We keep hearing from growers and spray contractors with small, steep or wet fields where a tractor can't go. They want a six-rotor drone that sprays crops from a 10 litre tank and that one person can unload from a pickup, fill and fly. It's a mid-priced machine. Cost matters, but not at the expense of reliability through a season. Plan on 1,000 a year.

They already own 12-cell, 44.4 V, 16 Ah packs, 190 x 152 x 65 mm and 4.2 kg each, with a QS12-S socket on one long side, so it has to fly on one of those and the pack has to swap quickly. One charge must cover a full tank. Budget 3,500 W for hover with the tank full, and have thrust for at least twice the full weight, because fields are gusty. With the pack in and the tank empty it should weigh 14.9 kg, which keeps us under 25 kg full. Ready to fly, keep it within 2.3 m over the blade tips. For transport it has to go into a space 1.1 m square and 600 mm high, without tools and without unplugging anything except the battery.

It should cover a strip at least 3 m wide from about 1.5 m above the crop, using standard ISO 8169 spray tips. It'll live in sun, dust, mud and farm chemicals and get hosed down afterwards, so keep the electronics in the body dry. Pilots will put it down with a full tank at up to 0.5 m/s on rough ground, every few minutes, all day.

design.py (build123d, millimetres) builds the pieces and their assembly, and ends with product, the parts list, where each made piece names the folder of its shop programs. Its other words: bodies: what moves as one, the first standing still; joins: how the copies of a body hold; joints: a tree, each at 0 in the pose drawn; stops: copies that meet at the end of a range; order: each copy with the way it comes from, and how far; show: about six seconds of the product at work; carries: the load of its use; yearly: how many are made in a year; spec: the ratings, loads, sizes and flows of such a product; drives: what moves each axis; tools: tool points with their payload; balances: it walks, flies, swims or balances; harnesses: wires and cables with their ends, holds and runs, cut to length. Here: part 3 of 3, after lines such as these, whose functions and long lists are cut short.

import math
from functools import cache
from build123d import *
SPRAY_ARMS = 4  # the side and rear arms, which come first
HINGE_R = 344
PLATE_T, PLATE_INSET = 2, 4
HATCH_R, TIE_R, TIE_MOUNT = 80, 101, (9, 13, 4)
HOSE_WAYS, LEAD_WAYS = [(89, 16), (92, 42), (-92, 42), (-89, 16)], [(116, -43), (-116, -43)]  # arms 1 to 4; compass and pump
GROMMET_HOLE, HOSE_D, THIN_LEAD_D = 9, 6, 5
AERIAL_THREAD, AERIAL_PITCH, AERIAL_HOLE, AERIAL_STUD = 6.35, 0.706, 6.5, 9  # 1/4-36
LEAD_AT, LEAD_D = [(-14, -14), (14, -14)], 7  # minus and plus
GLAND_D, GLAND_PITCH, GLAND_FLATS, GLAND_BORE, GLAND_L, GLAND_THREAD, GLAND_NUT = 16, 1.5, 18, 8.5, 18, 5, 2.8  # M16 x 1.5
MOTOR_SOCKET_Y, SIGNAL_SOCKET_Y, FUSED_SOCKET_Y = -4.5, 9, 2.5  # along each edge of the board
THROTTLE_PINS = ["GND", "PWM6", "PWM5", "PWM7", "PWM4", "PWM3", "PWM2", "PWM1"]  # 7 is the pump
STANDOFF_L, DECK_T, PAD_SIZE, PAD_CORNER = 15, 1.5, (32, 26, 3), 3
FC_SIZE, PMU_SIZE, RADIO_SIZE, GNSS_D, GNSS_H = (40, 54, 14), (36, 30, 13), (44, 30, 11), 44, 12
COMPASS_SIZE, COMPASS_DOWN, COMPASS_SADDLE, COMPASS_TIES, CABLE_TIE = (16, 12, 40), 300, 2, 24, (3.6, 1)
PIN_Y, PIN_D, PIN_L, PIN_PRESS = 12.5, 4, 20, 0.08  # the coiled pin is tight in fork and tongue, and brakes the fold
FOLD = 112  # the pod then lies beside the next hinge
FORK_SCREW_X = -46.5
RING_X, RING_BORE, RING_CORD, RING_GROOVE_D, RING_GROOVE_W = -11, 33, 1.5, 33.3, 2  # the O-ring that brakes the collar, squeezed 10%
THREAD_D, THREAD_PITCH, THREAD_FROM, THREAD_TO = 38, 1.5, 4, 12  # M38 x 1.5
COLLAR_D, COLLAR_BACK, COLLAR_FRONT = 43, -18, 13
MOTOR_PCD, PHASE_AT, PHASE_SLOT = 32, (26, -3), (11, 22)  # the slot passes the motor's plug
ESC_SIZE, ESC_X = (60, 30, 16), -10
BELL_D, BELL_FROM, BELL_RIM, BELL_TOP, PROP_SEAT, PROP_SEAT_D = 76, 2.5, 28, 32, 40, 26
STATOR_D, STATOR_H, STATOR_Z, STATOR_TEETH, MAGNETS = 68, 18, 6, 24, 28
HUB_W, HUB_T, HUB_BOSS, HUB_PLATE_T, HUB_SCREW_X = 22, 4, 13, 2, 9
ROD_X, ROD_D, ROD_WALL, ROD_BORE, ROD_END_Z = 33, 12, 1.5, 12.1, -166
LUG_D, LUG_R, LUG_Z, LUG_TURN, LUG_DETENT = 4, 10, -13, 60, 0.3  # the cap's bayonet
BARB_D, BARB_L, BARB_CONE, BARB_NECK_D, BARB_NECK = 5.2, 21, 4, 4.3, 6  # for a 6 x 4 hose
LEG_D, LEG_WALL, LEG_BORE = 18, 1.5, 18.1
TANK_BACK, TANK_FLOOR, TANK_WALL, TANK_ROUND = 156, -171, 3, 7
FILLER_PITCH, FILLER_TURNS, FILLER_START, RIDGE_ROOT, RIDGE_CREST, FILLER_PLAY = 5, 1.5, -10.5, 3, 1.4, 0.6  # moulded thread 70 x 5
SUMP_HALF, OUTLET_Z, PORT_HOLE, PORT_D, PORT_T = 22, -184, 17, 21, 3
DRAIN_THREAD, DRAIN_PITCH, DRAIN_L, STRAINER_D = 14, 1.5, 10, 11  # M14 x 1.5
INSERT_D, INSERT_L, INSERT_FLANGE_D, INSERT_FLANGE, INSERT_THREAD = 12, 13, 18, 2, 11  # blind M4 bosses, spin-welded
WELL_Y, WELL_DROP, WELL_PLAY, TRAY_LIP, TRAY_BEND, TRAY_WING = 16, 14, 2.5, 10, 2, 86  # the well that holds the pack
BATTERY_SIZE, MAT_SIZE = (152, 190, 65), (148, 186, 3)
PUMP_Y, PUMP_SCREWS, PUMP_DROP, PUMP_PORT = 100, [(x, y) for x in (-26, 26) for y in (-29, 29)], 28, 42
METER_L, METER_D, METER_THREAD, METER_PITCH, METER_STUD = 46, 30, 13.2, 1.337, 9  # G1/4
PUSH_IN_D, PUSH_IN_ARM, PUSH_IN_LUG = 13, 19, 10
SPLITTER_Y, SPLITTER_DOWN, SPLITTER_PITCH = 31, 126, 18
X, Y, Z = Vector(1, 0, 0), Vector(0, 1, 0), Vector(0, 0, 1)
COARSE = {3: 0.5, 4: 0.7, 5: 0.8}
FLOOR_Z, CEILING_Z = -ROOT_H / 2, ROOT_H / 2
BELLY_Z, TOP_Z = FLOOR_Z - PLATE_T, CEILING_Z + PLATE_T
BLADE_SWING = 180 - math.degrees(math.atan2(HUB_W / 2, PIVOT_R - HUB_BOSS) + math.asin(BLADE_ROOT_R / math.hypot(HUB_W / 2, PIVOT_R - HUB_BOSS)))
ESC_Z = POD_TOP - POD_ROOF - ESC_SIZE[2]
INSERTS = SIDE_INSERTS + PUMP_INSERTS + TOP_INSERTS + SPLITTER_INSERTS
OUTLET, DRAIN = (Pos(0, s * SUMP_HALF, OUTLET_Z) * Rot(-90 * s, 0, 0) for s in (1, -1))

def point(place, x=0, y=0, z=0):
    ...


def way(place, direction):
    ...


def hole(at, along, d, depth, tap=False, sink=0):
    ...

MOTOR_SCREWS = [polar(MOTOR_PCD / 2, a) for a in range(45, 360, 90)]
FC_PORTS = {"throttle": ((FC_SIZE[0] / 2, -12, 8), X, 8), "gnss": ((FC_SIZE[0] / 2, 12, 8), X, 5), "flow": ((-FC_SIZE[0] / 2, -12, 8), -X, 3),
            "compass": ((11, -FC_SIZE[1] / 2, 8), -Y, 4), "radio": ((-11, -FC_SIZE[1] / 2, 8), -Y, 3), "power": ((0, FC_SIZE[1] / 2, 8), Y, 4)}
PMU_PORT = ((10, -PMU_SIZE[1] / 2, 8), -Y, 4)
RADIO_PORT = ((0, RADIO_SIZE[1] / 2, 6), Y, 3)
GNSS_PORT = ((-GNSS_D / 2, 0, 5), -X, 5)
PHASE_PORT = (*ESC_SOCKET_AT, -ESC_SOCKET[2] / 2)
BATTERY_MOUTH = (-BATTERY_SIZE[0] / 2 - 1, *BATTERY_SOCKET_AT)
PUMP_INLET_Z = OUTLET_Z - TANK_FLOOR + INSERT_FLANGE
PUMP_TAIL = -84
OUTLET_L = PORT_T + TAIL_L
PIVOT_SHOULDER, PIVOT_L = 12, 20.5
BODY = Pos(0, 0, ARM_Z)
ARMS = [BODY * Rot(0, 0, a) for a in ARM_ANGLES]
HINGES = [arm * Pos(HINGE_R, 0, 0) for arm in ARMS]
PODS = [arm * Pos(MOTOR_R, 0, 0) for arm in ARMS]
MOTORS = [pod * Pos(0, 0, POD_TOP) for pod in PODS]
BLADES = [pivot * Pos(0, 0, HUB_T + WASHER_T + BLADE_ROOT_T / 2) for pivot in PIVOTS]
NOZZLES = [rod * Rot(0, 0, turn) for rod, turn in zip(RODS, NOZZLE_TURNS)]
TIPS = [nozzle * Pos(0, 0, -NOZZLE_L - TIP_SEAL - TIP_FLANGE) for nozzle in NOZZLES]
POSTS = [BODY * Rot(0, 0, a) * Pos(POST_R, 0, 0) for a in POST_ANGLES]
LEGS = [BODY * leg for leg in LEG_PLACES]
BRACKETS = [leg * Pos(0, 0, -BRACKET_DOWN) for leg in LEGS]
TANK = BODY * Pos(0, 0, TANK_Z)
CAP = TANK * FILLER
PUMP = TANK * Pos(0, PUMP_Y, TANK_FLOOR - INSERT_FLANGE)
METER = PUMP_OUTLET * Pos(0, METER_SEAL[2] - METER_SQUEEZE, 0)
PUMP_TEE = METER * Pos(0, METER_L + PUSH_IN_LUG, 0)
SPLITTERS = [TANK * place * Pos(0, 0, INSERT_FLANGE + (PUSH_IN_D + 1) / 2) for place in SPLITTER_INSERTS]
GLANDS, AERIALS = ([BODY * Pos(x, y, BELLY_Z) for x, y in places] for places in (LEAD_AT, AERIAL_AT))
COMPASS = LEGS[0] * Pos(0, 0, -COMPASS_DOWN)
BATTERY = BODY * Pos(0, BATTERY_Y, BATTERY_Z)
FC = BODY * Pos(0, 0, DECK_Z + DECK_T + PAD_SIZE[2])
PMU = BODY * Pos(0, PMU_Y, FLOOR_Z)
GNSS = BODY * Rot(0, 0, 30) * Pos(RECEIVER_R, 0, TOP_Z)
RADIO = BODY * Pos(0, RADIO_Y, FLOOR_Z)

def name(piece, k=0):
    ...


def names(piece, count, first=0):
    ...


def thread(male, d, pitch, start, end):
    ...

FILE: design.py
def tapped(holes):
    return [thread(False, h["d"], COARSE[h["d"]], h["at"], h["at"] + h["along"] * h["depth"]) for h in holes if h["tap"]]


def unit(bought, grams, finish="black plastic", **more):
    return {"bought": bought, "grams": grams, "finish": finish, **more}


def fastener(bought):
    return {"bought": bought, "material": "stainless steel 304", "finish": "blackened steel"}


BLACK, GRAPHITE, NYLON, GREEN = "#2c2c2e anodised aluminium", "#343436 paint", "#333335 plastic", "#4c9a1c plastic"
AL_7075, AL_6061, A380 = "aluminium 7075-T6", "aluminium 6061-T6", "aluminium A380"
MADE = {  # material, finish, threads
    "Canopy": ("ASA", "#f5322f plastic"),
    "Lower plate": (AL_7075, BLACK),
    "Upper plate": (AL_7075, BLACK),
    "Avionics deck": (AL_7075, BLACK),
    "Battery plate": ("aluminium 5052-H32", "#4a4a4c anodised aluminium"),
    "Canopy post": (AL_6061, BLACK),
    "Power board": ("FR4", "black plastic"),
    "Damping pad": ("foam", "grey foam"),
    "Battery mat": ("foam", "black foam"),
    "Inner arm": (A380, GRAPHITE),
    "Arm seal": ("rubber NBR", "black rubber"),
    "Hinge fork": (AL_7075, BLACK),
    "Hinge tongue": (AL_7075, BLACK, thread(True, THREAD_D, THREAD_PITCH, X * THREAD_FROM, X * THREAD_TO)),
    "Lock collar": (AL_6061, BLACK, thread(False, THREAD_D, THREAD_PITCH, X * COLLAR_FRONT, X * THREAD_FROM)),
    "Outer tube": (AL_6061, BLACK),
    "Motor mount": (A380, GRAPHITE),
    "Pod cover": ("PA6-GF30", NYLON),
    "Propeller hub": (AL_7075, BLACK),
    "Hub plate": (AL_6061, BLACK),
    "Blade washer": ("PET", NYLON),
    "Blade CCW": ("PA6-GF30", "#444446 plastic"),
    "Blade CW": ("PA6-GF30", "#444446 plastic"),
    "Rod foot": (A380, GRAPHITE),
    "Nozzle rod": (AL_6061, BLACK),
    "Nozzle body": ("acetal (POM)", GREEN),
    "Nozzle cap": ("acetal (POM)", GREEN),
    "Leg socket": (A380, GRAPHITE),
    "Leg": (AL_7075, BLACK),
    "Skid": (AL_7075, BLACK),
    "Skid tee": ("PA6-GF30", "#222224 plastic"),
    "Foot sleeve": ("foam", "#48484a foam"),
    "Tank bracket": ("aluminium 6063-T6", BLACK),
    "Tank": ("HDPE", "#f6f6f6 plastic"),
    "Filler cap": ("PP", "#332f2e plastic"),
    "Cap gasket": ("rubber EPDM", "black rubber"),
    "Rim gasket": ("rubber EPDM", "black rubber"),
}
MOTOR = "brushless outrunner motor 6818, 180 KV, 44.4 V, 27 A a phase without end, 2000 W peak, with two sealed 698 bearings"
DIAPHRAGM_PUMP = "diaphragm pump with brushless motor and controller, 44.4 V 60 W, 5 L/min, 3.5 bar, IP67"
BOUGHT = {
    "Motor base": unit(MOTOR, 50, BLACK, threads=tapped([hole(at, Z, 3, STATOR_Z, tap=True) for at in MOTOR_SCREWS])),
    "Motor stator": unit(MOTOR, 222, "copper"),
    "Motor bearing": unit(MOTOR, 7, "steel"),
    "Motor bell": unit(MOTOR, 155, "#606063 anodised aluminium",
                       threads=tapped([hole((s * HUB_SCREW_X, 0, PROP_SEAT), -Z, 3, 7.5, tap=True) for s in (-1, 1)])),
    "Motor controller": unit("potted speed controller for motor pods, 44.4 V 60 A, limited to 45 A, with MR60 socket", 70),
    "Flight controller": unit("agricultural flight controller with IMU and barometer, 5 V 2 W", 60, "#55585c anodised aluminium"),
    "Power module": unit("power module, 44.4 V in, 5 V 3 A out, with voltage sensing", 35),
    "Satellite receiver": unit("GNSS receiver with patch aerial, 5 V 0.5 W", 40, "white plastic"),
    "Compass": unit("potted CAN compass with tube saddle, 5 V 0.2 W", 14),
    "Compass tie": unit("cable tie 3.6 x 140", 0.5, material="PA6", flexible=True),
    "Tie mount": unit("bonded cable tie mount 9 x 13", 0.4, material="PA6"),
    "Radio receiver": unit("2.4 GHz S.BUS receiver with two U.FL aerial sockets, 5 V 0.5 W", 20),
    "Aerial": unit("2.4 GHz stud-mounted dipole, IP67, with U.FL lead", 8,
                   threads=[thread(True, AERIAL_THREAD, AERIAL_PITCH, Z * 0, Z * AERIAL_STUD)]),
    "Aerial nut": unit("panel nut 1/4-36", 0.5, "brass", material="brass C360", threads=[thread(False, AERIAL_THREAD, AERIAL_PITCH, Z * 0, Z * 2)]),
    "Battery": unit("lithium polymer pack 12S 44.4 V 16 Ah 20 C with protection board, thermistor and QS12-S anti-spark socket", 4200,
                    "#26282c plastic"),
    "Battery strap": unit("hook-and-loop battery strap 20 x 550", 12, "black fabric", material="fabric"),
    "Pump body": unit(DIAPHRAGM_PUMP, 320, threads=[thread(False, METER_THREAD, METER_PITCH, (0, PUMP_PORT, -PUMP_DROP),
                                                           (0, PUMP_PORT - METER_STUD - 1, -PUMP_DROP))]),
    "Pump rotor": unit(DIAPHRAGM_PUMP, 70, "steel"),
    "Pump tee": unit("push-in stem tee, 8 mm", 9, "blue plastic", material="acetal (POM)"),
    "Flow meter": unit("Hall turbine flow meter 0.3 to 6 L/min, 8 bar, 5 V, G1/4 to push-in 8 mm", 28, material="acetal (POM)",
                       threads=[thread(True, METER_THREAD, METER_PITCH, Y * 0, Y * -METER_STUD)]),
    "Meter seal": unit("flat EPDM gasket for G1/4, 18 x 13.2 x 1.5", 0.2, "black rubber", material="rubber EPDM"),
    "Hose splitter": unit("push-in reducing Y union with mounting hole, 8 to 6 mm", 12, material="acetal (POM)"),
    "Hose ferrule": unit("crimp ferrule for 6 mm hose", 0.6, "stainless steel", material="stainless steel 304", set=True),
    "Tank outlet": unit("spin-weld tank outlet with 10.5 mm hose tail", 4, "white plastic", material="HDPE"),
    "Suction hose": unit("EPDM hose 14 x 10", 5, "black rubber", material="rubber EPDM"),
    "Hose clip": unit("stepless ear clip 13.3 to 15.7", 1.5, "stainless steel", material="stainless steel 304"),
    "Drain boss": unit("spin-weld boss M14 x 1.5", 2, "white plastic", material="HDPE",
                       threads=[thread(False, DRAIN_THREAD, DRAIN_PITCH, Z * PORT_T, Z * (PORT_T - DRAIN_L))]),
    "Drain plug": unit("winged plug M14 x 1.5 with 50 mesh suction strainer", 4, "white plastic", material="PP",
                       threads=[thread(True, DRAIN_THREAD, DRAIN_PITCH, Z * 0, Z * (-DRAIN_L - 1))]),
    "Drain seal": unit("flat EPDM gasket 20 x 14 x 1.5", 0.3, "white rubber", material="rubber EPDM"),
    "Tank insert": unit("closed-end spin-weld boss 18 x 12 with brass M4 thread", 3.5, "white plastic", material="HDPE",
                        threads=[thread(False, 4, 0.7, Z * INSERT_FLANGE, Z * (INSERT_FLANGE - INSERT_THREAD))]),
    "Blade bush": unit("knurled mould-in bush 6.1 x 10 x 6.5", 2.4, "brass", material="brass C360"),
    "Cap vent": unit("push-in tank breather valve 4 mm", 0.5, "black rubber", material="rubber EPDM"),
    "Nozzle strainer": unit("50 mesh nozzle strainer with anti-drip valve", 2, "blue plastic", material="PP"),
    "Nozzle gasket": unit("flat EPDM gasket 15 x 10 x 1.5", 0.2, "black rubber", material="rubber EPDM"),
    "Fan tip": unit("flat fan spray tip 110-015, ISO 8169", 1, GREEN, material="acetal (POM)"),
    "Hose grommet": unit("rubber grommet 6 x 9 x 2", 0.5, "black rubber", material="rubber EPDM"),
    "Lead grommet": unit("rubber grommet 5 x 9 x 2", 0.5, "black rubber", material="rubber EPDM"),
    "Lead gland": unit("cable gland M16 x 1.5, 5 to 10 mm, IP68", 5, material="PA6",
                       threads=[thread(True, GLAND_D, GLAND_PITCH, Z * 0, Z * GLAND_THREAD)]),
    "Gland nut": unit("gland locknut M16 x 1.5", 0.5, material="PA6", threads=[thread(False, GLAND_D, GLAND_PITCH, Z * 0, Z * GLAND_NUT)]),
    "Board spacer": unit("nylon spacer 6 x 3.2 x 6", 0.2, "white plastic", material="PA6"),
    "Standoff": unit("hexagon spacer M3 x 15, tapped through", 0.8, "aluminium", material=AL_6061,
                     threads=[thread(False, 3, 0.5, Z * STANDOFF_L, Z * 0)]),
    "Pivot screw": unit("low-head shoulder screw 6 x 12, M5", 6, "blackened steel", material="stainless steel 304",
                        threads=[thread(True, 5, 0.8, Z * -PIVOT_SHOULDER, Z * -PIVOT_L)]),
    "Tray screw": unit("ultra-low-head socket screw M4 x 10", 1.2, "blackened steel", material="stainless steel 304",
                       threads=[thread(True, 4, 0.7, Z * 0, Z * -10)]),
    "Hinge pin": unit("heavy coiled spring pin ISO 8748 4 x 20", 1.4, "stainless steel", material="stainless steel 420"),
    "Collar ring": {"bought": f"ORING {RING_BORE}x{RING_CORD}", "material": "rubber NBR", "finish": "black rubber"},
    "Tube rivet": unit("blind rivet ISO 15977 3.2 x 6", 0.2, BLACK, material=AL_6061, set=True),
    **{piece: fastener(size) for piece, size in {
        "Root screw": "ISO7380 M4x10", "Tank screw": "ISO7380 M4x12", "Post screw": "ISO7380 M3x8", "Canopy screw": "ISO7380 M3x12",
        "Cover screw": "ISO7380 M3x12", "Controller screw": "ISO7380 M3x8", "Board screw": "ISO7380 M3x16", "Standoff screw": "ISO7380 M3x8",
        "Splitter screw": "ISO7380 M4x20", "Fork screw": "ISO4762 M3x5", "Stop screw": "ISO7380 M3x5", "Rod screw": "ISO7380 M3x8",
        "Clamp screw": "ISO4762 M3x10", "Hub screw": "ISO4762 M3x20", "Flange screw": "ISO4762 M4x8", "Leg bolt": "ISO4762 M3x30",
        "Motor screw": "ISO10642 M3x8", "Locknut": "ISO10511 M3", "Pivot nut": "ISO7040 M5"}.items()},
}
PIECES = {**{piece: {"folder": piece.lower().replace(" ", "_"), "material": material, "finish": finish, **({"threads": threads} if threads else {})}
             for piece, (material, finish, *threads) in MADE.items()}, **BOUGHT}

# ---------------------------------------------------------------- bodies, joints and drives
SIX = range(len(ARMS))
COLLAR_OPEN = COLLAR_BACK - FORK_SCREW_X - 5.5 / 2  # back against the fork screw's head


def spin(k):
    """1 for a rotor that turns anticlockwise seen from above, -1 for the others."""
    return -1 if k % 2 else 1


def blade(k, j):
    return name("Blade CW" if k % 2 else "Blade CCW", k // 2 * 2 + j)


def stowed(n, angle=84):
    """Both blades of a rotor laid back along their arm."""
    return {f"blade {n}a": angle, f"blade {n}b": -angle}


def motor_parts(k):
    return [name("Motor base", k), name("Motor stator", k), *names("Motor bearing", 2, 2 * k)]


def outer_arm_parts(k):
    singles = ["Hinge tongue", "Tube rivet", "Outer tube", "Motor mount", "Stop screw", "Motor controller", "Pod cover"]
    parts = [*motor_parts(k), *names("Clamp screw", 2, 2 * k), *names("Controller screw", 2, 2 * k), *names("Motor screw", 4, 4 * k),
             *names("Cover screw", 4, 4 * k)]
    if k < SPRAY_ARMS:
        singles += ["Rod foot", "Nozzle rod", "Rod screw", "Nozzle body", "Hose ferrule", "Nozzle strainer", "Fan tip", "Nozzle cap"]
        parts += [name("Rod screw", SPRAY_ARMS + k), *names("Nozzle gasket", 2, 2 * k)]
    return [name(piece, k) for piece in singles] + parts


BODIES = {"frame": ["Lower plate-1"], "pump rotor": ["Pump rotor-1"], "cap": ["Filler cap-1", "Cap gasket-1", "Cap vent-1"]}
JOINTS = [{"name": "pump", "type": "hinge", "on": "frame", "moves": "pump rotor", "at": point(PUMP, -50, 0, -PUMP_DROP), "axis": X},
          {"name": "filler cap", "type": "screw", "on": "frame", "moves": "cap", "at": point(CAP), "axis": way(CAP, Z), "pitch": FILLER_PITCH,
           "range": [0, 1080], "comes_out": True}]
DRIVES = [{"joint": "pump", "by": ["Pump body-1", "Pump rotor-1"], "rated": 0.15, "peak": 0.3, "speed": 18000}]
STOPS = []

# Screws in metal take medium threadlocker; those in plastics a nylon patch. Each collar's thread and O-ring take PTFE grease.
JOINS = [["Damping pad-1", "Avionics deck-1", "glue"], ["Flight controller-1", "Damping pad-1", "glue"],
         ["Satellite receiver-1", "Upper plate-1", "glue"], ["Battery mat-1", "Battery plate-1", "glue"], ["Compass-1", "Leg-1", "glue"],
         *[[copy, "Lower plate-1", "glue"] for copy in ("Power module-1", "Radio receiver-1", "Rim gasket-1", *names("Tie mount", len(ARMS)))],
         *[[fitting, "Tank-1", "weld"] for fitting in ("Tank outlet-1", "Drain boss-1", *names("Tank insert", len(INSERTS)))],
         ["Cap vent-1", "Filler cap-1", "press"], ["Cap gasket-1", "Filler cap-1", "press"], ["Pump tee-1", "Flow meter-1", "press"],
         *[["Suction hose-1", tail, "press"] for tail in ("Tank outlet-1", "Pump body-1")],
         *[[clip, "Suction hose-1", "clamp"] for clip in names("Hose clip", 2)],
         *[[strap, "Battery-1", "tie"] for strap in names("Battery strap", 2)],
         *[[tie, "Compass-1", "tie"] for tie in names("Compass tie", 2)],
         *[[name(piece, k), name("Nozzle body", k), how] for k in range(SPRAY_ARMS) for piece, how in (("Hose ferrule", "crimp"), ("Nozzle cap", "snap"))],
         *[[name("Foot sleeve", k), name("Skid", k // 2), "press"] for k in range(4)],
         *[[name("Tank bracket", k), name("Leg", k), "clamp"] for k in range(4)]]
for k in SIX:
    n, following = k + 1, (k + 1) % 6 + 1
    BODIES[f"collar {n}"] = [name("Lock collar", k)]
    BODIES[f"arm {n}"] = outer_arm_parts(k)
    BODIES[f"rotor {n}"] = [name("Motor bell", k), name("Propeller hub", k), name("Hub plate", k), *names("Blade washer", 4, 4 * k),
                            *[copy for piece in ("Hub screw", "Pivot screw", "Pivot nut") for copy in names(piece, 2, 2 * k)]]
    JOINTS += [
        # a union nut: it screws off the tongue in six turns, then slides back on the fork
        {"name": f"collar {n}", "type": "turn-slide", "on": "frame", "moves": f"collar {n}", "at": point(HINGES[k]), "axis": way(ARMS[k], -X),
         "range": {"slide": [0, COLLAR_OPEN], "turn": [0, 2160]}, "holds_by": [name("Collar ring", k), name("Lock collar", k)]},
        # all arms are first swung 45 degrees; each then folds into the room that its neighbour has left
        {"name": f"fold {n}", "type": "hinge", "on": "frame", "moves": f"arm {n}", "at": point(HINGES[k], y=PIN_Y), "axis": Z, "range": [0, FOLD],
         "after": {f"collar {n}.slide": COLLAR_OPEN, f"collar {following}.slide": COLLAR_OPEN, **stowed(n), **stowed(following),
                   f"fold {following}": 45},
         "holds_by": [name("Hinge pin", k), name("Hinge tongue", k)]},
        {"name": f"rotor {n}", "type": "hinge", "on": f"arm {n}", "moves": f"rotor {n}", "at": point(MOTORS[k], z=STATOR_Z), "axis": Z * spin(k)}]
    DRIVES.append({"joint": f"rotor {n}", "by": [name("Motor stator", k), name("Motor bell", k)], "rated": 1.43, "peak": 2.8, "speed": 37800})
    STOPS += [{"joint": f"fold {n}", "at": at, "between": [name("Hinge tongue", k), name("Hinge fork", k)]} for at in (0, FOLD)]
    JOINS += [[name(a, k), name(b, k), how] for a, b, how in (
        ("Hinge fork", "Inner arm", "glue"), ("Outer tube", "Hinge tongue", "glue"), ("Hinge pin", "Hinge fork", "press"),
        ("Motor mount", "Outer tube", "clamp"), ("Arm seal", "Inner arm", "press"))]
    for j, letter in enumerate("ab"):
        BODIES[f"blade {n}{letter}"] = [blade(k, j), name("Blade bush", 2 * k + j)]
        JOINS.append([*BODIES[f"blade {n}{letter}"], "overmould"])
        JOINTS.append({"name": f"blade {n}{letter}", "type": "hinge", "on": f"rotor {n}", "moves": f"blade {n}{letter}",
                       "at": point(BLADES[2 * k + j]), "axis": Z,
                       "range": [-BLADE_SWING, BLADE_SWING], "holds_by": [name("Blade washer", 4 * k + 2 * j + 1), blade(k, j)]})
        STOPS += [{"joint": f"blade {n}{letter}", "at": s * BLADE_SWING, "between": [blade(k, j), name("Propeller hub", k)]} for s in (-1, 1)]


# ---------------------------------------------------------------- order of assembly
def put(what, side=None, travel=20, place=Location()):
    """One step; side is in the frame of place."""
    step = {"put": [what] if isinstance(what, str) else what}
    return step if side is None else {**step, "from": way(place, side), "travel": travel}


def group(title, steps, side, travel, place=Location(), **more):
    return [{"group": title, "steps": steps}, {**put("@" + title, side, travel, place), **more}]


def body_steps():
    return [put("Lower plate-1"), put([*names("Hose grommet", 4), *names("Lead grommet", 2), *names("Tie mount", 6)], Z), put("Rim gasket-1", -Z),
            put([*names("Lead gland", 2), *names("Aerial", 2)], -Z), put([*names("Gland nut", 2), *names("Aerial nut", 2)], Z),
            put(names("Leg socket", 4), -Z), put(names("Flange screw", 16), Z),
            put(names("Canopy post", 3), Z), put(names("Post screw", 3), -Z),
            put(names("Board screw", 3), -Z), put(names("Board spacer", 3), Z), put("Power board-1", Z, 40), put(names("Standoff", 3), Z)]


def gear_steps(side):
    legs, place = (2 * side, 2 * side + 1), LEGS[2 * side]
    steps = [put(name("Skid", side))]
    for k, end in zip(legs, (-Y, Y)):
        steps += [put(name("Skid tee", k), end, 190, place), put(name("Foot sleeve", k), end, 120, place),
                  put(name("Leg bolt", 8 + k), X, 35, place), put(name("Locknut", 8 + k), -X, 10, place),
                  put(name("Leg", k), Z, 35, place), put(name("Leg bolt", 4 + k), Y, 35, place), put(name("Locknut", 4 + k), -Y, 10, place),
                  put(name("Tank bracket", k), Z, 180, place), put(name("Clamp screw", 12 + k), -Y, 20, place)]
    return [*group(f"gear {side + 1}", steps, -Z, 45, place), put(names("Leg bolt", 2, legs[0]), Y, 35, place),
            put(names("Locknut", 2, legs[0]), -Y, 10, place)]


def arm_steps(k):
    arm = ARMS[k]
    hinge = [put(name("Hinge fork", k)), put(name("Collar ring", k), -X, 45, arm), put(name("Hinge tongue", k), X, 20, arm),
             put(name("Hinge pin", k), Z, 35), put(name("Lock collar", k), -X, 70, arm)]
    pod = [put(name("Motor mount", k)), put([*motor_parts(k), name("Motor bell", k)], Z), put(names("Motor screw", 4, 4 * k), -Z, 45),
           put(name("Motor controller", k), -Z, 40), put(names("Controller screw", 2, 2 * k), -Z, 40)]
    steps = [put(name("Inner arm", k)), put(name("Arm seal", k), X, 165, arm), *group(f"hinge {k + 1}", hinge, X, 40, arm),
             put(name("Fork screw", k), -Z), put(name("Outer tube", k), X, 40, arm), put(name("Tube rivet", k), -Y, 10, arm),
             *group(f"pod {k + 1}", pod, X, 45, arm), put(name("Stop screw", k), -Z), put(names("Clamp screw", 2, 2 * k), -Y, 25, arm)]
    return [*group(f"whole arm {k + 1}", steps, Z, 50), put(names("Root screw", 4, 4 * k), -Z)]


def avionics_steps():
    return [put("Avionics deck-1", Z), put(names("Standoff screw", 3), Z), put("Damping pad-1", Z), put(["Power module-1", "Radio receiver-1"], Z, 40),
            put("Flight controller-1", Z), put("Compass-1", Y), {"put": names("Compass tie", 2), "in_place": "tied"},
            put("Upper plate-1", Z, 30), put([*names("Root screw", 24, 24), *names("Post screw", 3, 3)], Z), put("Satellite receiver-1", Z)]


def tank_steps():
    steps = [put("Tank-1"), *[put(name("Tank insert", k), Z, 15, place) for k, place in enumerate(INSERTS)],
             put("Tank outlet-1", Y, 15), put("Drain boss-1", -Y, 15),
             put("Drain seal-1", -Y, 15), put("Drain plug-1", -Y, 55), put("Suction hose-1", Y), put(names("Hose clip", 2), Y, 55),
             {"put": ["Pump body-1", "Pump rotor-1"], "path": [Y * 20, Z * -60]}, put(names("Tank screw", 4, 8), -Z, 60),
             put("Meter seal-1", Y), put("Flow meter-1", Y), put("Pump tee-1", Y),
             put("Battery plate-1", Z), put(names("Tray screw", 6), Z), put("Battery mat-1", Z)]
    sides = [put(what, X, 25, LEGS[2 * s]) for s in (0, 1)
             for what in (names("Tank screw", 4, 4 * s), name("Hose splitter", s), name("Splitter screw", s))]
    return [*group("tank", steps, -Y, 380), *sides]


def underside_steps(k):
    cover, screws = put(name("Pod cover", k), -Z), put(names("Cover screw", 4, 4 * k), -Z)
    if k >= SPRAY_ARMS:
        return [cover, screws]
    tip = [put(name("Nozzle cap", k)), put(name("Fan tip", k), Z, 25), put(name("Nozzle gasket", 2 * k), Z), put(name("Nozzle strainer", k), Z),
           put(name("Nozzle gasket", 2 * k + 1), Z)]
    # the hose slides in its braid: it is fed down out of the rod, crimped on the nozzle, pressure-tested and drawn back
    nozzle = [put(name("Nozzle body", k)), put(name("Hose ferrule", k), Z)]
    return [cover, put(name("Rod foot", k), -Z), screws, put(name("Nozzle rod", k), -Z, 55), put(name("Rod screw", k), -X, 10, ARMS[k]),
            *group(f"nozzle {k + 1}", nozzle, -Z, 25), put(name("Rod screw", SPRAY_ARMS + k), -X, 10, NOZZLES[k]),
            *group(f"tip {k + 1}", tip, -Z, 20, turn={"at": point(TIPS[k]), "axis": Z, "angle": -LUG_TURN})]


def propeller_steps(k):
    """Blades are weighed and paired to 0.1 g, and each propeller is balanced on a mandrel before it goes on."""
    washers = names("Blade washer", 4, 4 * k)
    blades = [step for j, letter in enumerate("ab")
              for step in group(f"blade {k + 1}{letter}", [put(name("Blade bush", 2 * k + j)), put(blade(k, j), Z)], Z, 20)]
    steps = [put(name("Propeller hub", k)), put(washers[::2], Z), *blades,
             put(washers[1::2], Z), put(name("Hub plate", k), Z), put(names("Pivot screw", 2, 2 * k), Z, 25), put(names("Pivot nut", 2, 2 * k), -Z)]
    return [*group(f"propeller {k + 1}", steps, Z, 25), put(names("Hub screw", 2, 2 * k), Z, 25)]


ORDER = [*body_steps(), *gear_steps(0), *gear_steps(1), *[step for k in SIX for step in arm_steps(k)],
         *tank_steps(), *[step for k in SIX for step in underside_steps(k)],
         *avionics_steps(), put("Canopy-1", Z, 80), *[put(name("Canopy screw", k), X, 20, post) for k, post in enumerate(POSTS)],
         *group("filler", [put("Filler cap-1"), put(["Cap gasket-1", "Cap vent-1"], -Z, 25, CAP)], Z, 20, CAP, lead=FILLER_PITCH, at=point(CAP)),
         *[step for k in SIX for step in propeller_steps(k)],
         {"put": ["Battery-1"], "path": [Z * (TRAY_LIP - MAT_SIZE[2] + 1), Y * 210]}, {"put": names("Battery strap", 2), "in_place": "threaded"}]


# ---------------------------------------------------------------- wiring and plumbing
# VBAT  44.4 V from the battery's anti-spark plug to J1 (plus) and J18 of the power board: 80 A in loaded hover, 272 A for 10 s at full throttle.
#       The pack's own protection guards it. It goes straight on through J2 to J7 to the motor controllers: 13 A each in hover,
#       which each limits to 45 A. Each controller drives its motor by three phase leads with a plug.
# VPUMP 44.4 V through fuse F1 (5 A) and J8 to the pump, 1.4 A.
# VAUX  44.4 V through fuse F2 (2 A) and J9 to the power module, 0.15 A.
# +5V   from the power module to the flight controller, 0.6 A, and on to the radio and satellite receivers, compass and flow meter.
# PWM1 to PWM7 leave the flight controller for J10; the board hands them on at J11 to J17 to the motors and the pump.
# FLOW  pulses from the flow meter: the flight controller meters the dose by them, and takes their end for an empty tank.
# There is no stop button: the radio disarms the motors, and the battery plug isolates everything.
def socket(ref, **more):
    return {"board": "Power board-1", "ref": ref, **more}


def end(copy, by, place, at, out, **more):
    return {"on": copy, "by": by, "at": point(place, *at), "out": way(place, out), "row": way(place, Y if abs(out.Y) < 0.5 else X), **more}


def gh(copy, place, at, out, pins):
    return end(copy, f"JST GH {pins}", place, at, out, keyed="labelled with its unit")


def via(place, *points):
    return [point(place, *p) for p in points]


def leg_tie(k, side, down, d):
    return {"tie": name("Leg", k), "at": point(LEGS[k], 0, side * (LEG_D + d + 0.4) / 2, -down), "along": way(LEGS[k], Z)}


def floor_hold(piece, places, k, along):
    return {"by": name(piece, k), "at": point(BODY, *places[k], BELLY_Z + PLATE_T / 2), "along": along}


def arm_harness(k):
    """The motor controller's leads. In a spraying arm they share one braid with the nozzle's hose, so that both take the fold as one bundle;
    the hose runs in one length from the splitter on the tank's side to the nozzle."""
    arm, pod = ARMS[k], PODS[k]
    harness = {
        "name": f"Arm {k + 1}", "after": name("Root screw", 4 * k),
        "ends": {"power": socket(f"J{2 + k}", keyed="each faces its own arm"), "signal": socket(f"J{11 + k}", keyed="each faces its own arm"),
                 "esc": end(name("Motor controller", k), "lead", pod, (ESC_X - ESC_SIZE[0] / 2, 0, 5), -X, pitch=5)},
        "holds": {"tie": {"tie": name("Tie mount", k), "at": point(arm, TIE_R, MOTOR_SOCKET_Y, FLOOR_Z + TIE_MOUNT[2] + 4.7), "along": way(arm, X)}},
        "runs": [["power", 26, "tie"], ["signal", 65, "tie"]],
        "wires": [["VBAT", "power.2", "esc.2", "AWG12 red silicone", 16], ["GND", "power.1", "esc.3", "AWG12 black silicone", 16],
                  [f"PWM{k + 1}", "signal.1", "esc.1", "AWG26 white silicone", 0.01], ["GND", "signal.2", "esc.4", "AWG26 black silicone", 0.01]]}
    if k >= SPRAY_ARMS:
        points = via(arm, (165, -9, 2), (235, 0, 5), (HINGE_R, -5, 4), (500, 0, 5), (630, 0, 6))
        harness["runs"].append({"via": ["tie", 592, *points, "esc"], "cover": "braid"})
        return harness
    sign, rear = (1 if k < 2 else -1), k in (1, 2)
    turn = [(sign * 85, 46, 2), (sign * 66, 60, 8), (sign * 60, 88, 6)] if rear else [(sign * 96, 13, 2), (sign * 114, 6, 6)]
    harness["ends"].update(
        splitter=end(name("Hose splitter", k // 2), "fitting", SPLITTERS[k // 2], (5 - PUSH_IN_ARM, (1 if k % 2 else -1) * SPLITTER_PITCH / 2, 0), -X),
        nozzle=end(name("Nozzle body", k), "fitting", NOZZLES[k], (0, 0, BARB_L), Z))
    harness["holds"].update(grommet=floor_hold("Hose grommet", HOSE_WAYS, k, Z),
                            root={"at": point(arm, 150, 0, 2), "along": way(arm, X)}, pod={"at": point(pod, -75, 0, 0), "along": way(arm, X)})
    harness["runs"] += [["splitter", 120, "grommet", 125 if rear else 83, *via(BODY, *turn), "root"], ["tie", 52, "root"],
                        {"via": ["root", 506, *via(arm, (190, -6, 2), (255, 0, 4), (HINGE_R, -5, 0), (430, 0, -6), (530, 0, 6)), "pod"], "cover": "braid"},
                        ["pod", 37, "esc"],
                        ["pod", 248, *via(pod, (-44, 2, -7), (-12, 7, -7), (18, 4, -7), (ROD_X, 0, -25), (ROD_X, 0, -100)), "nozzle"]]
    harness["cables"] = [{"kind": f"black PU hose {HOSE_D}x4", "d": HOSE_D, "from": "splitter", "to": "nozzle"}]
    return harness


def phase_leads(k):
    return {"name": f"Phases {k + 1}", "after": name("Motor controller", k),
            "ends": {"motor": end(name("Motor base", k), "lead", MOTORS[k], (*PHASE_AT, 0), -Z, pitch=4),
                     "esc": end(name("Motor controller", k), "MR60", PODS[k] * Pos(ESC_X, 0, ESC_Z), PHASE_PORT, X)},
            "runs": [["motor", 34, "esc"]],
            "wires": [[f"{phase}{k + 1}", f"motor.{pin}", f"esc.{pin}", f"AWG14 {colour} silicone", 20]
                      for pin, phase, colour in ((1, "U", "blue"), (2, "V", "yellow"), (3, "W", "orange"))]}


def hose(title, after, ends, runs, size, holds):
    return {"name": title, "after": after, "ends": dict(zip("ab", ends)), "holds": holds, "runs": runs,
            "cables": [{"kind": "black PU hose {}x{}".format(*size), "d": size[0], "from": "a", "to": "b"}]}


def feed_hose(side):
    k, sign = (1, 1) if side == 0 else (2, -1)
    ends = [end(name("Hose splitter", side), "fitting", SPLITTERS[side], (PUSH_IN_ARM + 7, 0, 0), X),
            end("Pump tee-1", "fitting", PUMP_TEE, (sign * PUSH_IN_ARM, 0, 0), X * sign)]
    runs = [["a", 86, "low", 270, *via(BODY, (sign * 155, 75, -292), (sign * 85, 175, -300)), "b"]]
    return hose(f"Feed hose {side + 1}", "Splitter screw-2", ends, runs, (8, 5), {"low": leg_tie(k, -sign, 230, 8)})


def aerial_lead(side):
    sign = 1 if side == 0 else -1
    ends = {"radio": end("Radio receiver-1", "U.FL", RADIO, (sign * 15, 10, RADIO_SIZE[2]), Z, row=X, exit=Y, keyed="either aerial suits either socket"),
            "aerial": end(name("Aerial", side), "lead", AERIALS[side], (0, 0, AERIAL_STUD), Z)}
    return {"name": f"Aerial lead {side + 1}", "after": "Radio receiver-1", "ends": ends,
            "holds": {"tape": {"by": "tape", "on": "Lower plate-1", "at": point(BODY, sign * 97, -58, FLOOR_Z + 0.8), "along": X * sign}},
            "runs": [["radio", 110, *via(BODY, (sign * 40, -78, 5), (sign * 78, -58, -5)), "tape", 60, point(BODY, sign * 124, -54, 4), "aerial"]],
            "cables": [{"kind": "coax", "d": 1.4, "from": "radio", "to": "aerial"}]}


def signal_lead(title, after, ends, run, nets):
    colours = {"+5V": "red", "GND": "black"}
    return {"name": title, "after": after, "ends": dict(zip("ab", ends)), "runs": [["a", *run, "b"]],
            "wires": [[net, f"a.{pin}", f"b.{pin}", f"AWG26 {colours.get(net, 'white')} silicone", 0.6 if net in colours else 0.01]
                      for pin, net in enumerate(nets, 1)]}


def fc_port(port_name):
    return gh("Flight controller-1", FC, *FC_PORTS[port_name])


HARNESSES = [
    *[arm_harness(k) for k in SIX], *[phase_leads(k) for k in SIX],
    {"name": "Battery lead", "after": "Splitter screw-2",
     "ends": {"minus": socket("J18", by="solder", out=-Z), "plus": socket("J1", by="solder", out=-Z),
              "pack": end("Battery-1", "SB175", BATTERY, BATTERY_MOUTH, -X, after="Battery strap-1")},
     "holds": {**{f"{pole} gland": {"by": name("Lead gland", k), "at": point(GLANDS[k], z=-GLAND_L / 2), "along": -Z}
                  for k, pole in enumerate(("minus", "plus"))},
               "pair": {"at": point(BODY, -66, LEAD_AT[0][1], -66), "along": -X}},
     "runs": [["minus", 18, "minus gland", 74, "pair"], ["plus", 18, "plus gland", 112, point(BODY, -16, LEAD_AT[0][1], -72), "pair"],
              {"via": ["pair", 245, *via(BODY, (-125, 10, -66), (-152, 70, -67), (-172, 125, -68)), "pack"], "cover": "braid"}],
     "wires": [["VBAT", "plus.1", "pack.2", "AWG4 red silicone", 100], ["GND", "minus.1", "pack.1", "AWG4 black silicone", 100]]},
    {"name": "Pump lead", "after": "Flight controller-1",
     "ends": {"power": socket("J8", fitted_in_place=True),
              "signal": socket("J17", keyed="on the same edge as its power plug, and labelled", fitted_in_place=True),
              "counter": {**fc_port("flow"), "fitted_in_place": True},
              "pump": end("Pump body-1", "lead", PUMP, (PUMP_TAIL, 0, -PUMP_DROP), -X, pitch=2),
              "meter": end("Flow meter-1", "lead", METER, (-METER_D / 2, METER_L / 2 - 4, 0), -X, pitch=1.5)},
     "holds": {"fork": {"at": point(BODY, -92, -42, -2), "along": -X}, "grommet": floor_hold("Lead grommet", LEAD_WAYS, 1, -Z),
               "top": leg_tie(3, -1, 105, THIN_LEAD_D), "low": leg_tie(3, -1, 230, THIN_LEAD_D),
               "branch": {"at": point(BODY, -120, 55, -278), "along": Y},
               "can": {"tie": "Pump body-1", "at": point(PUMP, PUMP_TAIL + 20, 22.7, -PUMP_DROP), "along": X}},
     "runs": [["power", 34, "fork"], ["signal", 60, "fork"], ["counter", 85, point(BODY, -60, -26, 12), "fork"],
              {"via": ["fork", 33, "grommet", 110, "top", 130, point(BRACKETS[3], 0, -16), "low", 150,
                       point(BODY, -160, -15, -272), "branch"], "cover": "braid"},
              {"via": ["branch", 70, "pump"], "cover": "braid"}, {"via": ["branch", 110, "can", 70, "meter"], "cover": "braid"}],
     "wires": [["VPUMP", "power.2", "pump.2", "AWG20 red silicone", 1.4], ["GND", "power.1", "pump.3", "AWG20 black silicone", 1.4],
               ["PWM7", "signal.1", "pump.1", "AWG26 white silicone", 0.01], ["GND", "signal.2", "pump.4", "AWG26 black silicone", 0.01],
               *[[net, f"counter.{pin}", f"meter.{pin}", f"AWG26 {colour} silicone", 0.02]
                 for pin, net, colour in ((1, "+5V", "red"), (2, "FLOW", "yellow"), (3, "GND", "black"))]]},
    {"name": "Compass lead", "after": "Compass tie-1",
     "ends": {"controller": {**fc_port("compass"), "fitted_in_place": True},
              "compass": end("Compass-1", "lead", COMPASS, (0, LEG_D / 2 + 4, COMPASS_SIZE[2] / 2), Z)},
     "holds": {"grommet": floor_hold("Lead grommet", LEAD_WAYS, 0, -Z), "top": leg_tie(0, 1, 95, THIN_LEAD_D),
               "low": leg_tie(0, 1, 205, THIN_LEAD_D)},
     "runs": [["controller", 145, *via(BODY, (35, -60, 12), (85, -50, 10)), "grommet", 100, "top", 115, point(BRACKETS[0], 0, 16), "low", 78,
               "compass"]],
     "cables": [{"kind": "2x2x0.14 twisted-pair cable", "d": THIN_LEAD_D, "from": "controller", "to": "compass",
                 "cores": [[net, str(pin), str(pin), colour, 0.04]
                           for pin, net, colour in ((1, "+5V", "red"), (2, "CANH", "white"), (3, "CANL", "blue"), (4, "GND", "black"))]}]},
    aerial_lead(0), aerial_lead(1),
    {"name": "Power module lead", "after": "Power module-1",
     "ends": {"board": socket("J9"), "module": end("Power module-1", "lead", PMU, (-FUSED_SOCKET_Y, -PMU_SIZE[1] / 2, 8), -Y, pitch=3)},
     "runs": [["board", 34, "module"]],
     "wires": [["VAUX", "board.2", "module.2", "AWG20 red silicone", 0.15], ["GND", "board.1", "module.1", "AWG20 black silicone", 0.15]]},
    signal_lead("Controller supply", "Flight controller-1", [gh("Power module-1", PMU, *PMU_PORT), fc_port("power")], [80],
                ["+5V", "VSENSE", "GND", "GND"]),
    signal_lead("Throttle lead", "Flight controller-1", [socket("J10"), fc_port("throttle")], [75, *via(BODY, (62, -34, 4), (45, -20, 18))],
                THROTTLE_PINS),
    signal_lead("Satellite lead", "Satellite receiver-1", [gh("Satellite receiver-1", GNSS, *GNSS_PORT), fc_port("gnss")], [70],
                ["+5V", "TX>RX", "RX>TX", "PPS", "GND"]),
    signal_lead("Radio lead", "Flight controller-1", [gh("Radio receiver-1", RADIO, *RADIO_PORT), fc_port("radio")], [80], ["+5V", "SBUS", "GND"]),
    feed_hose(0), feed_hose(1),
]


# ---------------------------------------------------------------- at work
def all_six(joint, value):
    return {joint.format(k + 1): value for k in SIX}


def packed(share):
    """Collars unscrewed and blades laid back, or with 0 ready to fly."""
    return {**all_six("collar {}.slide", share * COLLAR_OPEN), **all_six("collar {}.turn", share * 2160),
            **{joint: share * angle for k in SIX for joint, angle in stowed(k + 1).items()}}


SHOW = [{"move": {**all_six("rotor {}", 1800), "pump": 1800}, "seconds": 3, "steady": True},
        {"move": packed(1), "seconds": 0.8}, {"move": all_six("fold {}", FOLD), "seconds": 1.2},
        {"move": all_six("fold {}", 0), "seconds": 1.2}, {"move": packed(0), "seconds": 0.8}]

FLOWS = [  # tank, pump and a nozzle; hoses lead from each to the next
    {"of": "water", "bar": 0, "in": point(CAP, z=-5), "out": point(TANK * OUTLET, z=OUTLET_L - 1), "bore": 6},
    {"of": "water", "bar": 3.5, "in": point(PUMP, 0, 1 - PUMP_PORT, PUMP_INLET_Z), "out": point(PUMP_TEE, PUSH_IN_ARM - 1), "bore": 4},
    {"of": "water", "bar": 3.5, "in": point(NOZZLES[0], z=BARB_L - 1), "out": point(TIPS[0], z=-6.3), "bore": 1}]

product = {
    "name": "Six-rotor crop spraying drone, 10 litres",
    "yearly": 1000,
    "pieces": PIECES,
    "bodies": BODIES,
    "joins": JOINS,
    "joints": JOINTS,
    "stops": STOPS,
    "drives": DRIVES,
    "tools": [{"on": "Tank-1", "at": point(TANK, z=TANK_FLOOR / 2), "payload_kg": 10}],
    "carries": [{"on": ["Tank-1"], "newtons": 100}],
    "balances": True,
    "harnesses": HARNESSES,
    "order": ORDER,
    "show": SHOW,
    "spec": {"grams": 14900, "volts": 44.4, "watts": 3500, "flows": FLOWS},
}
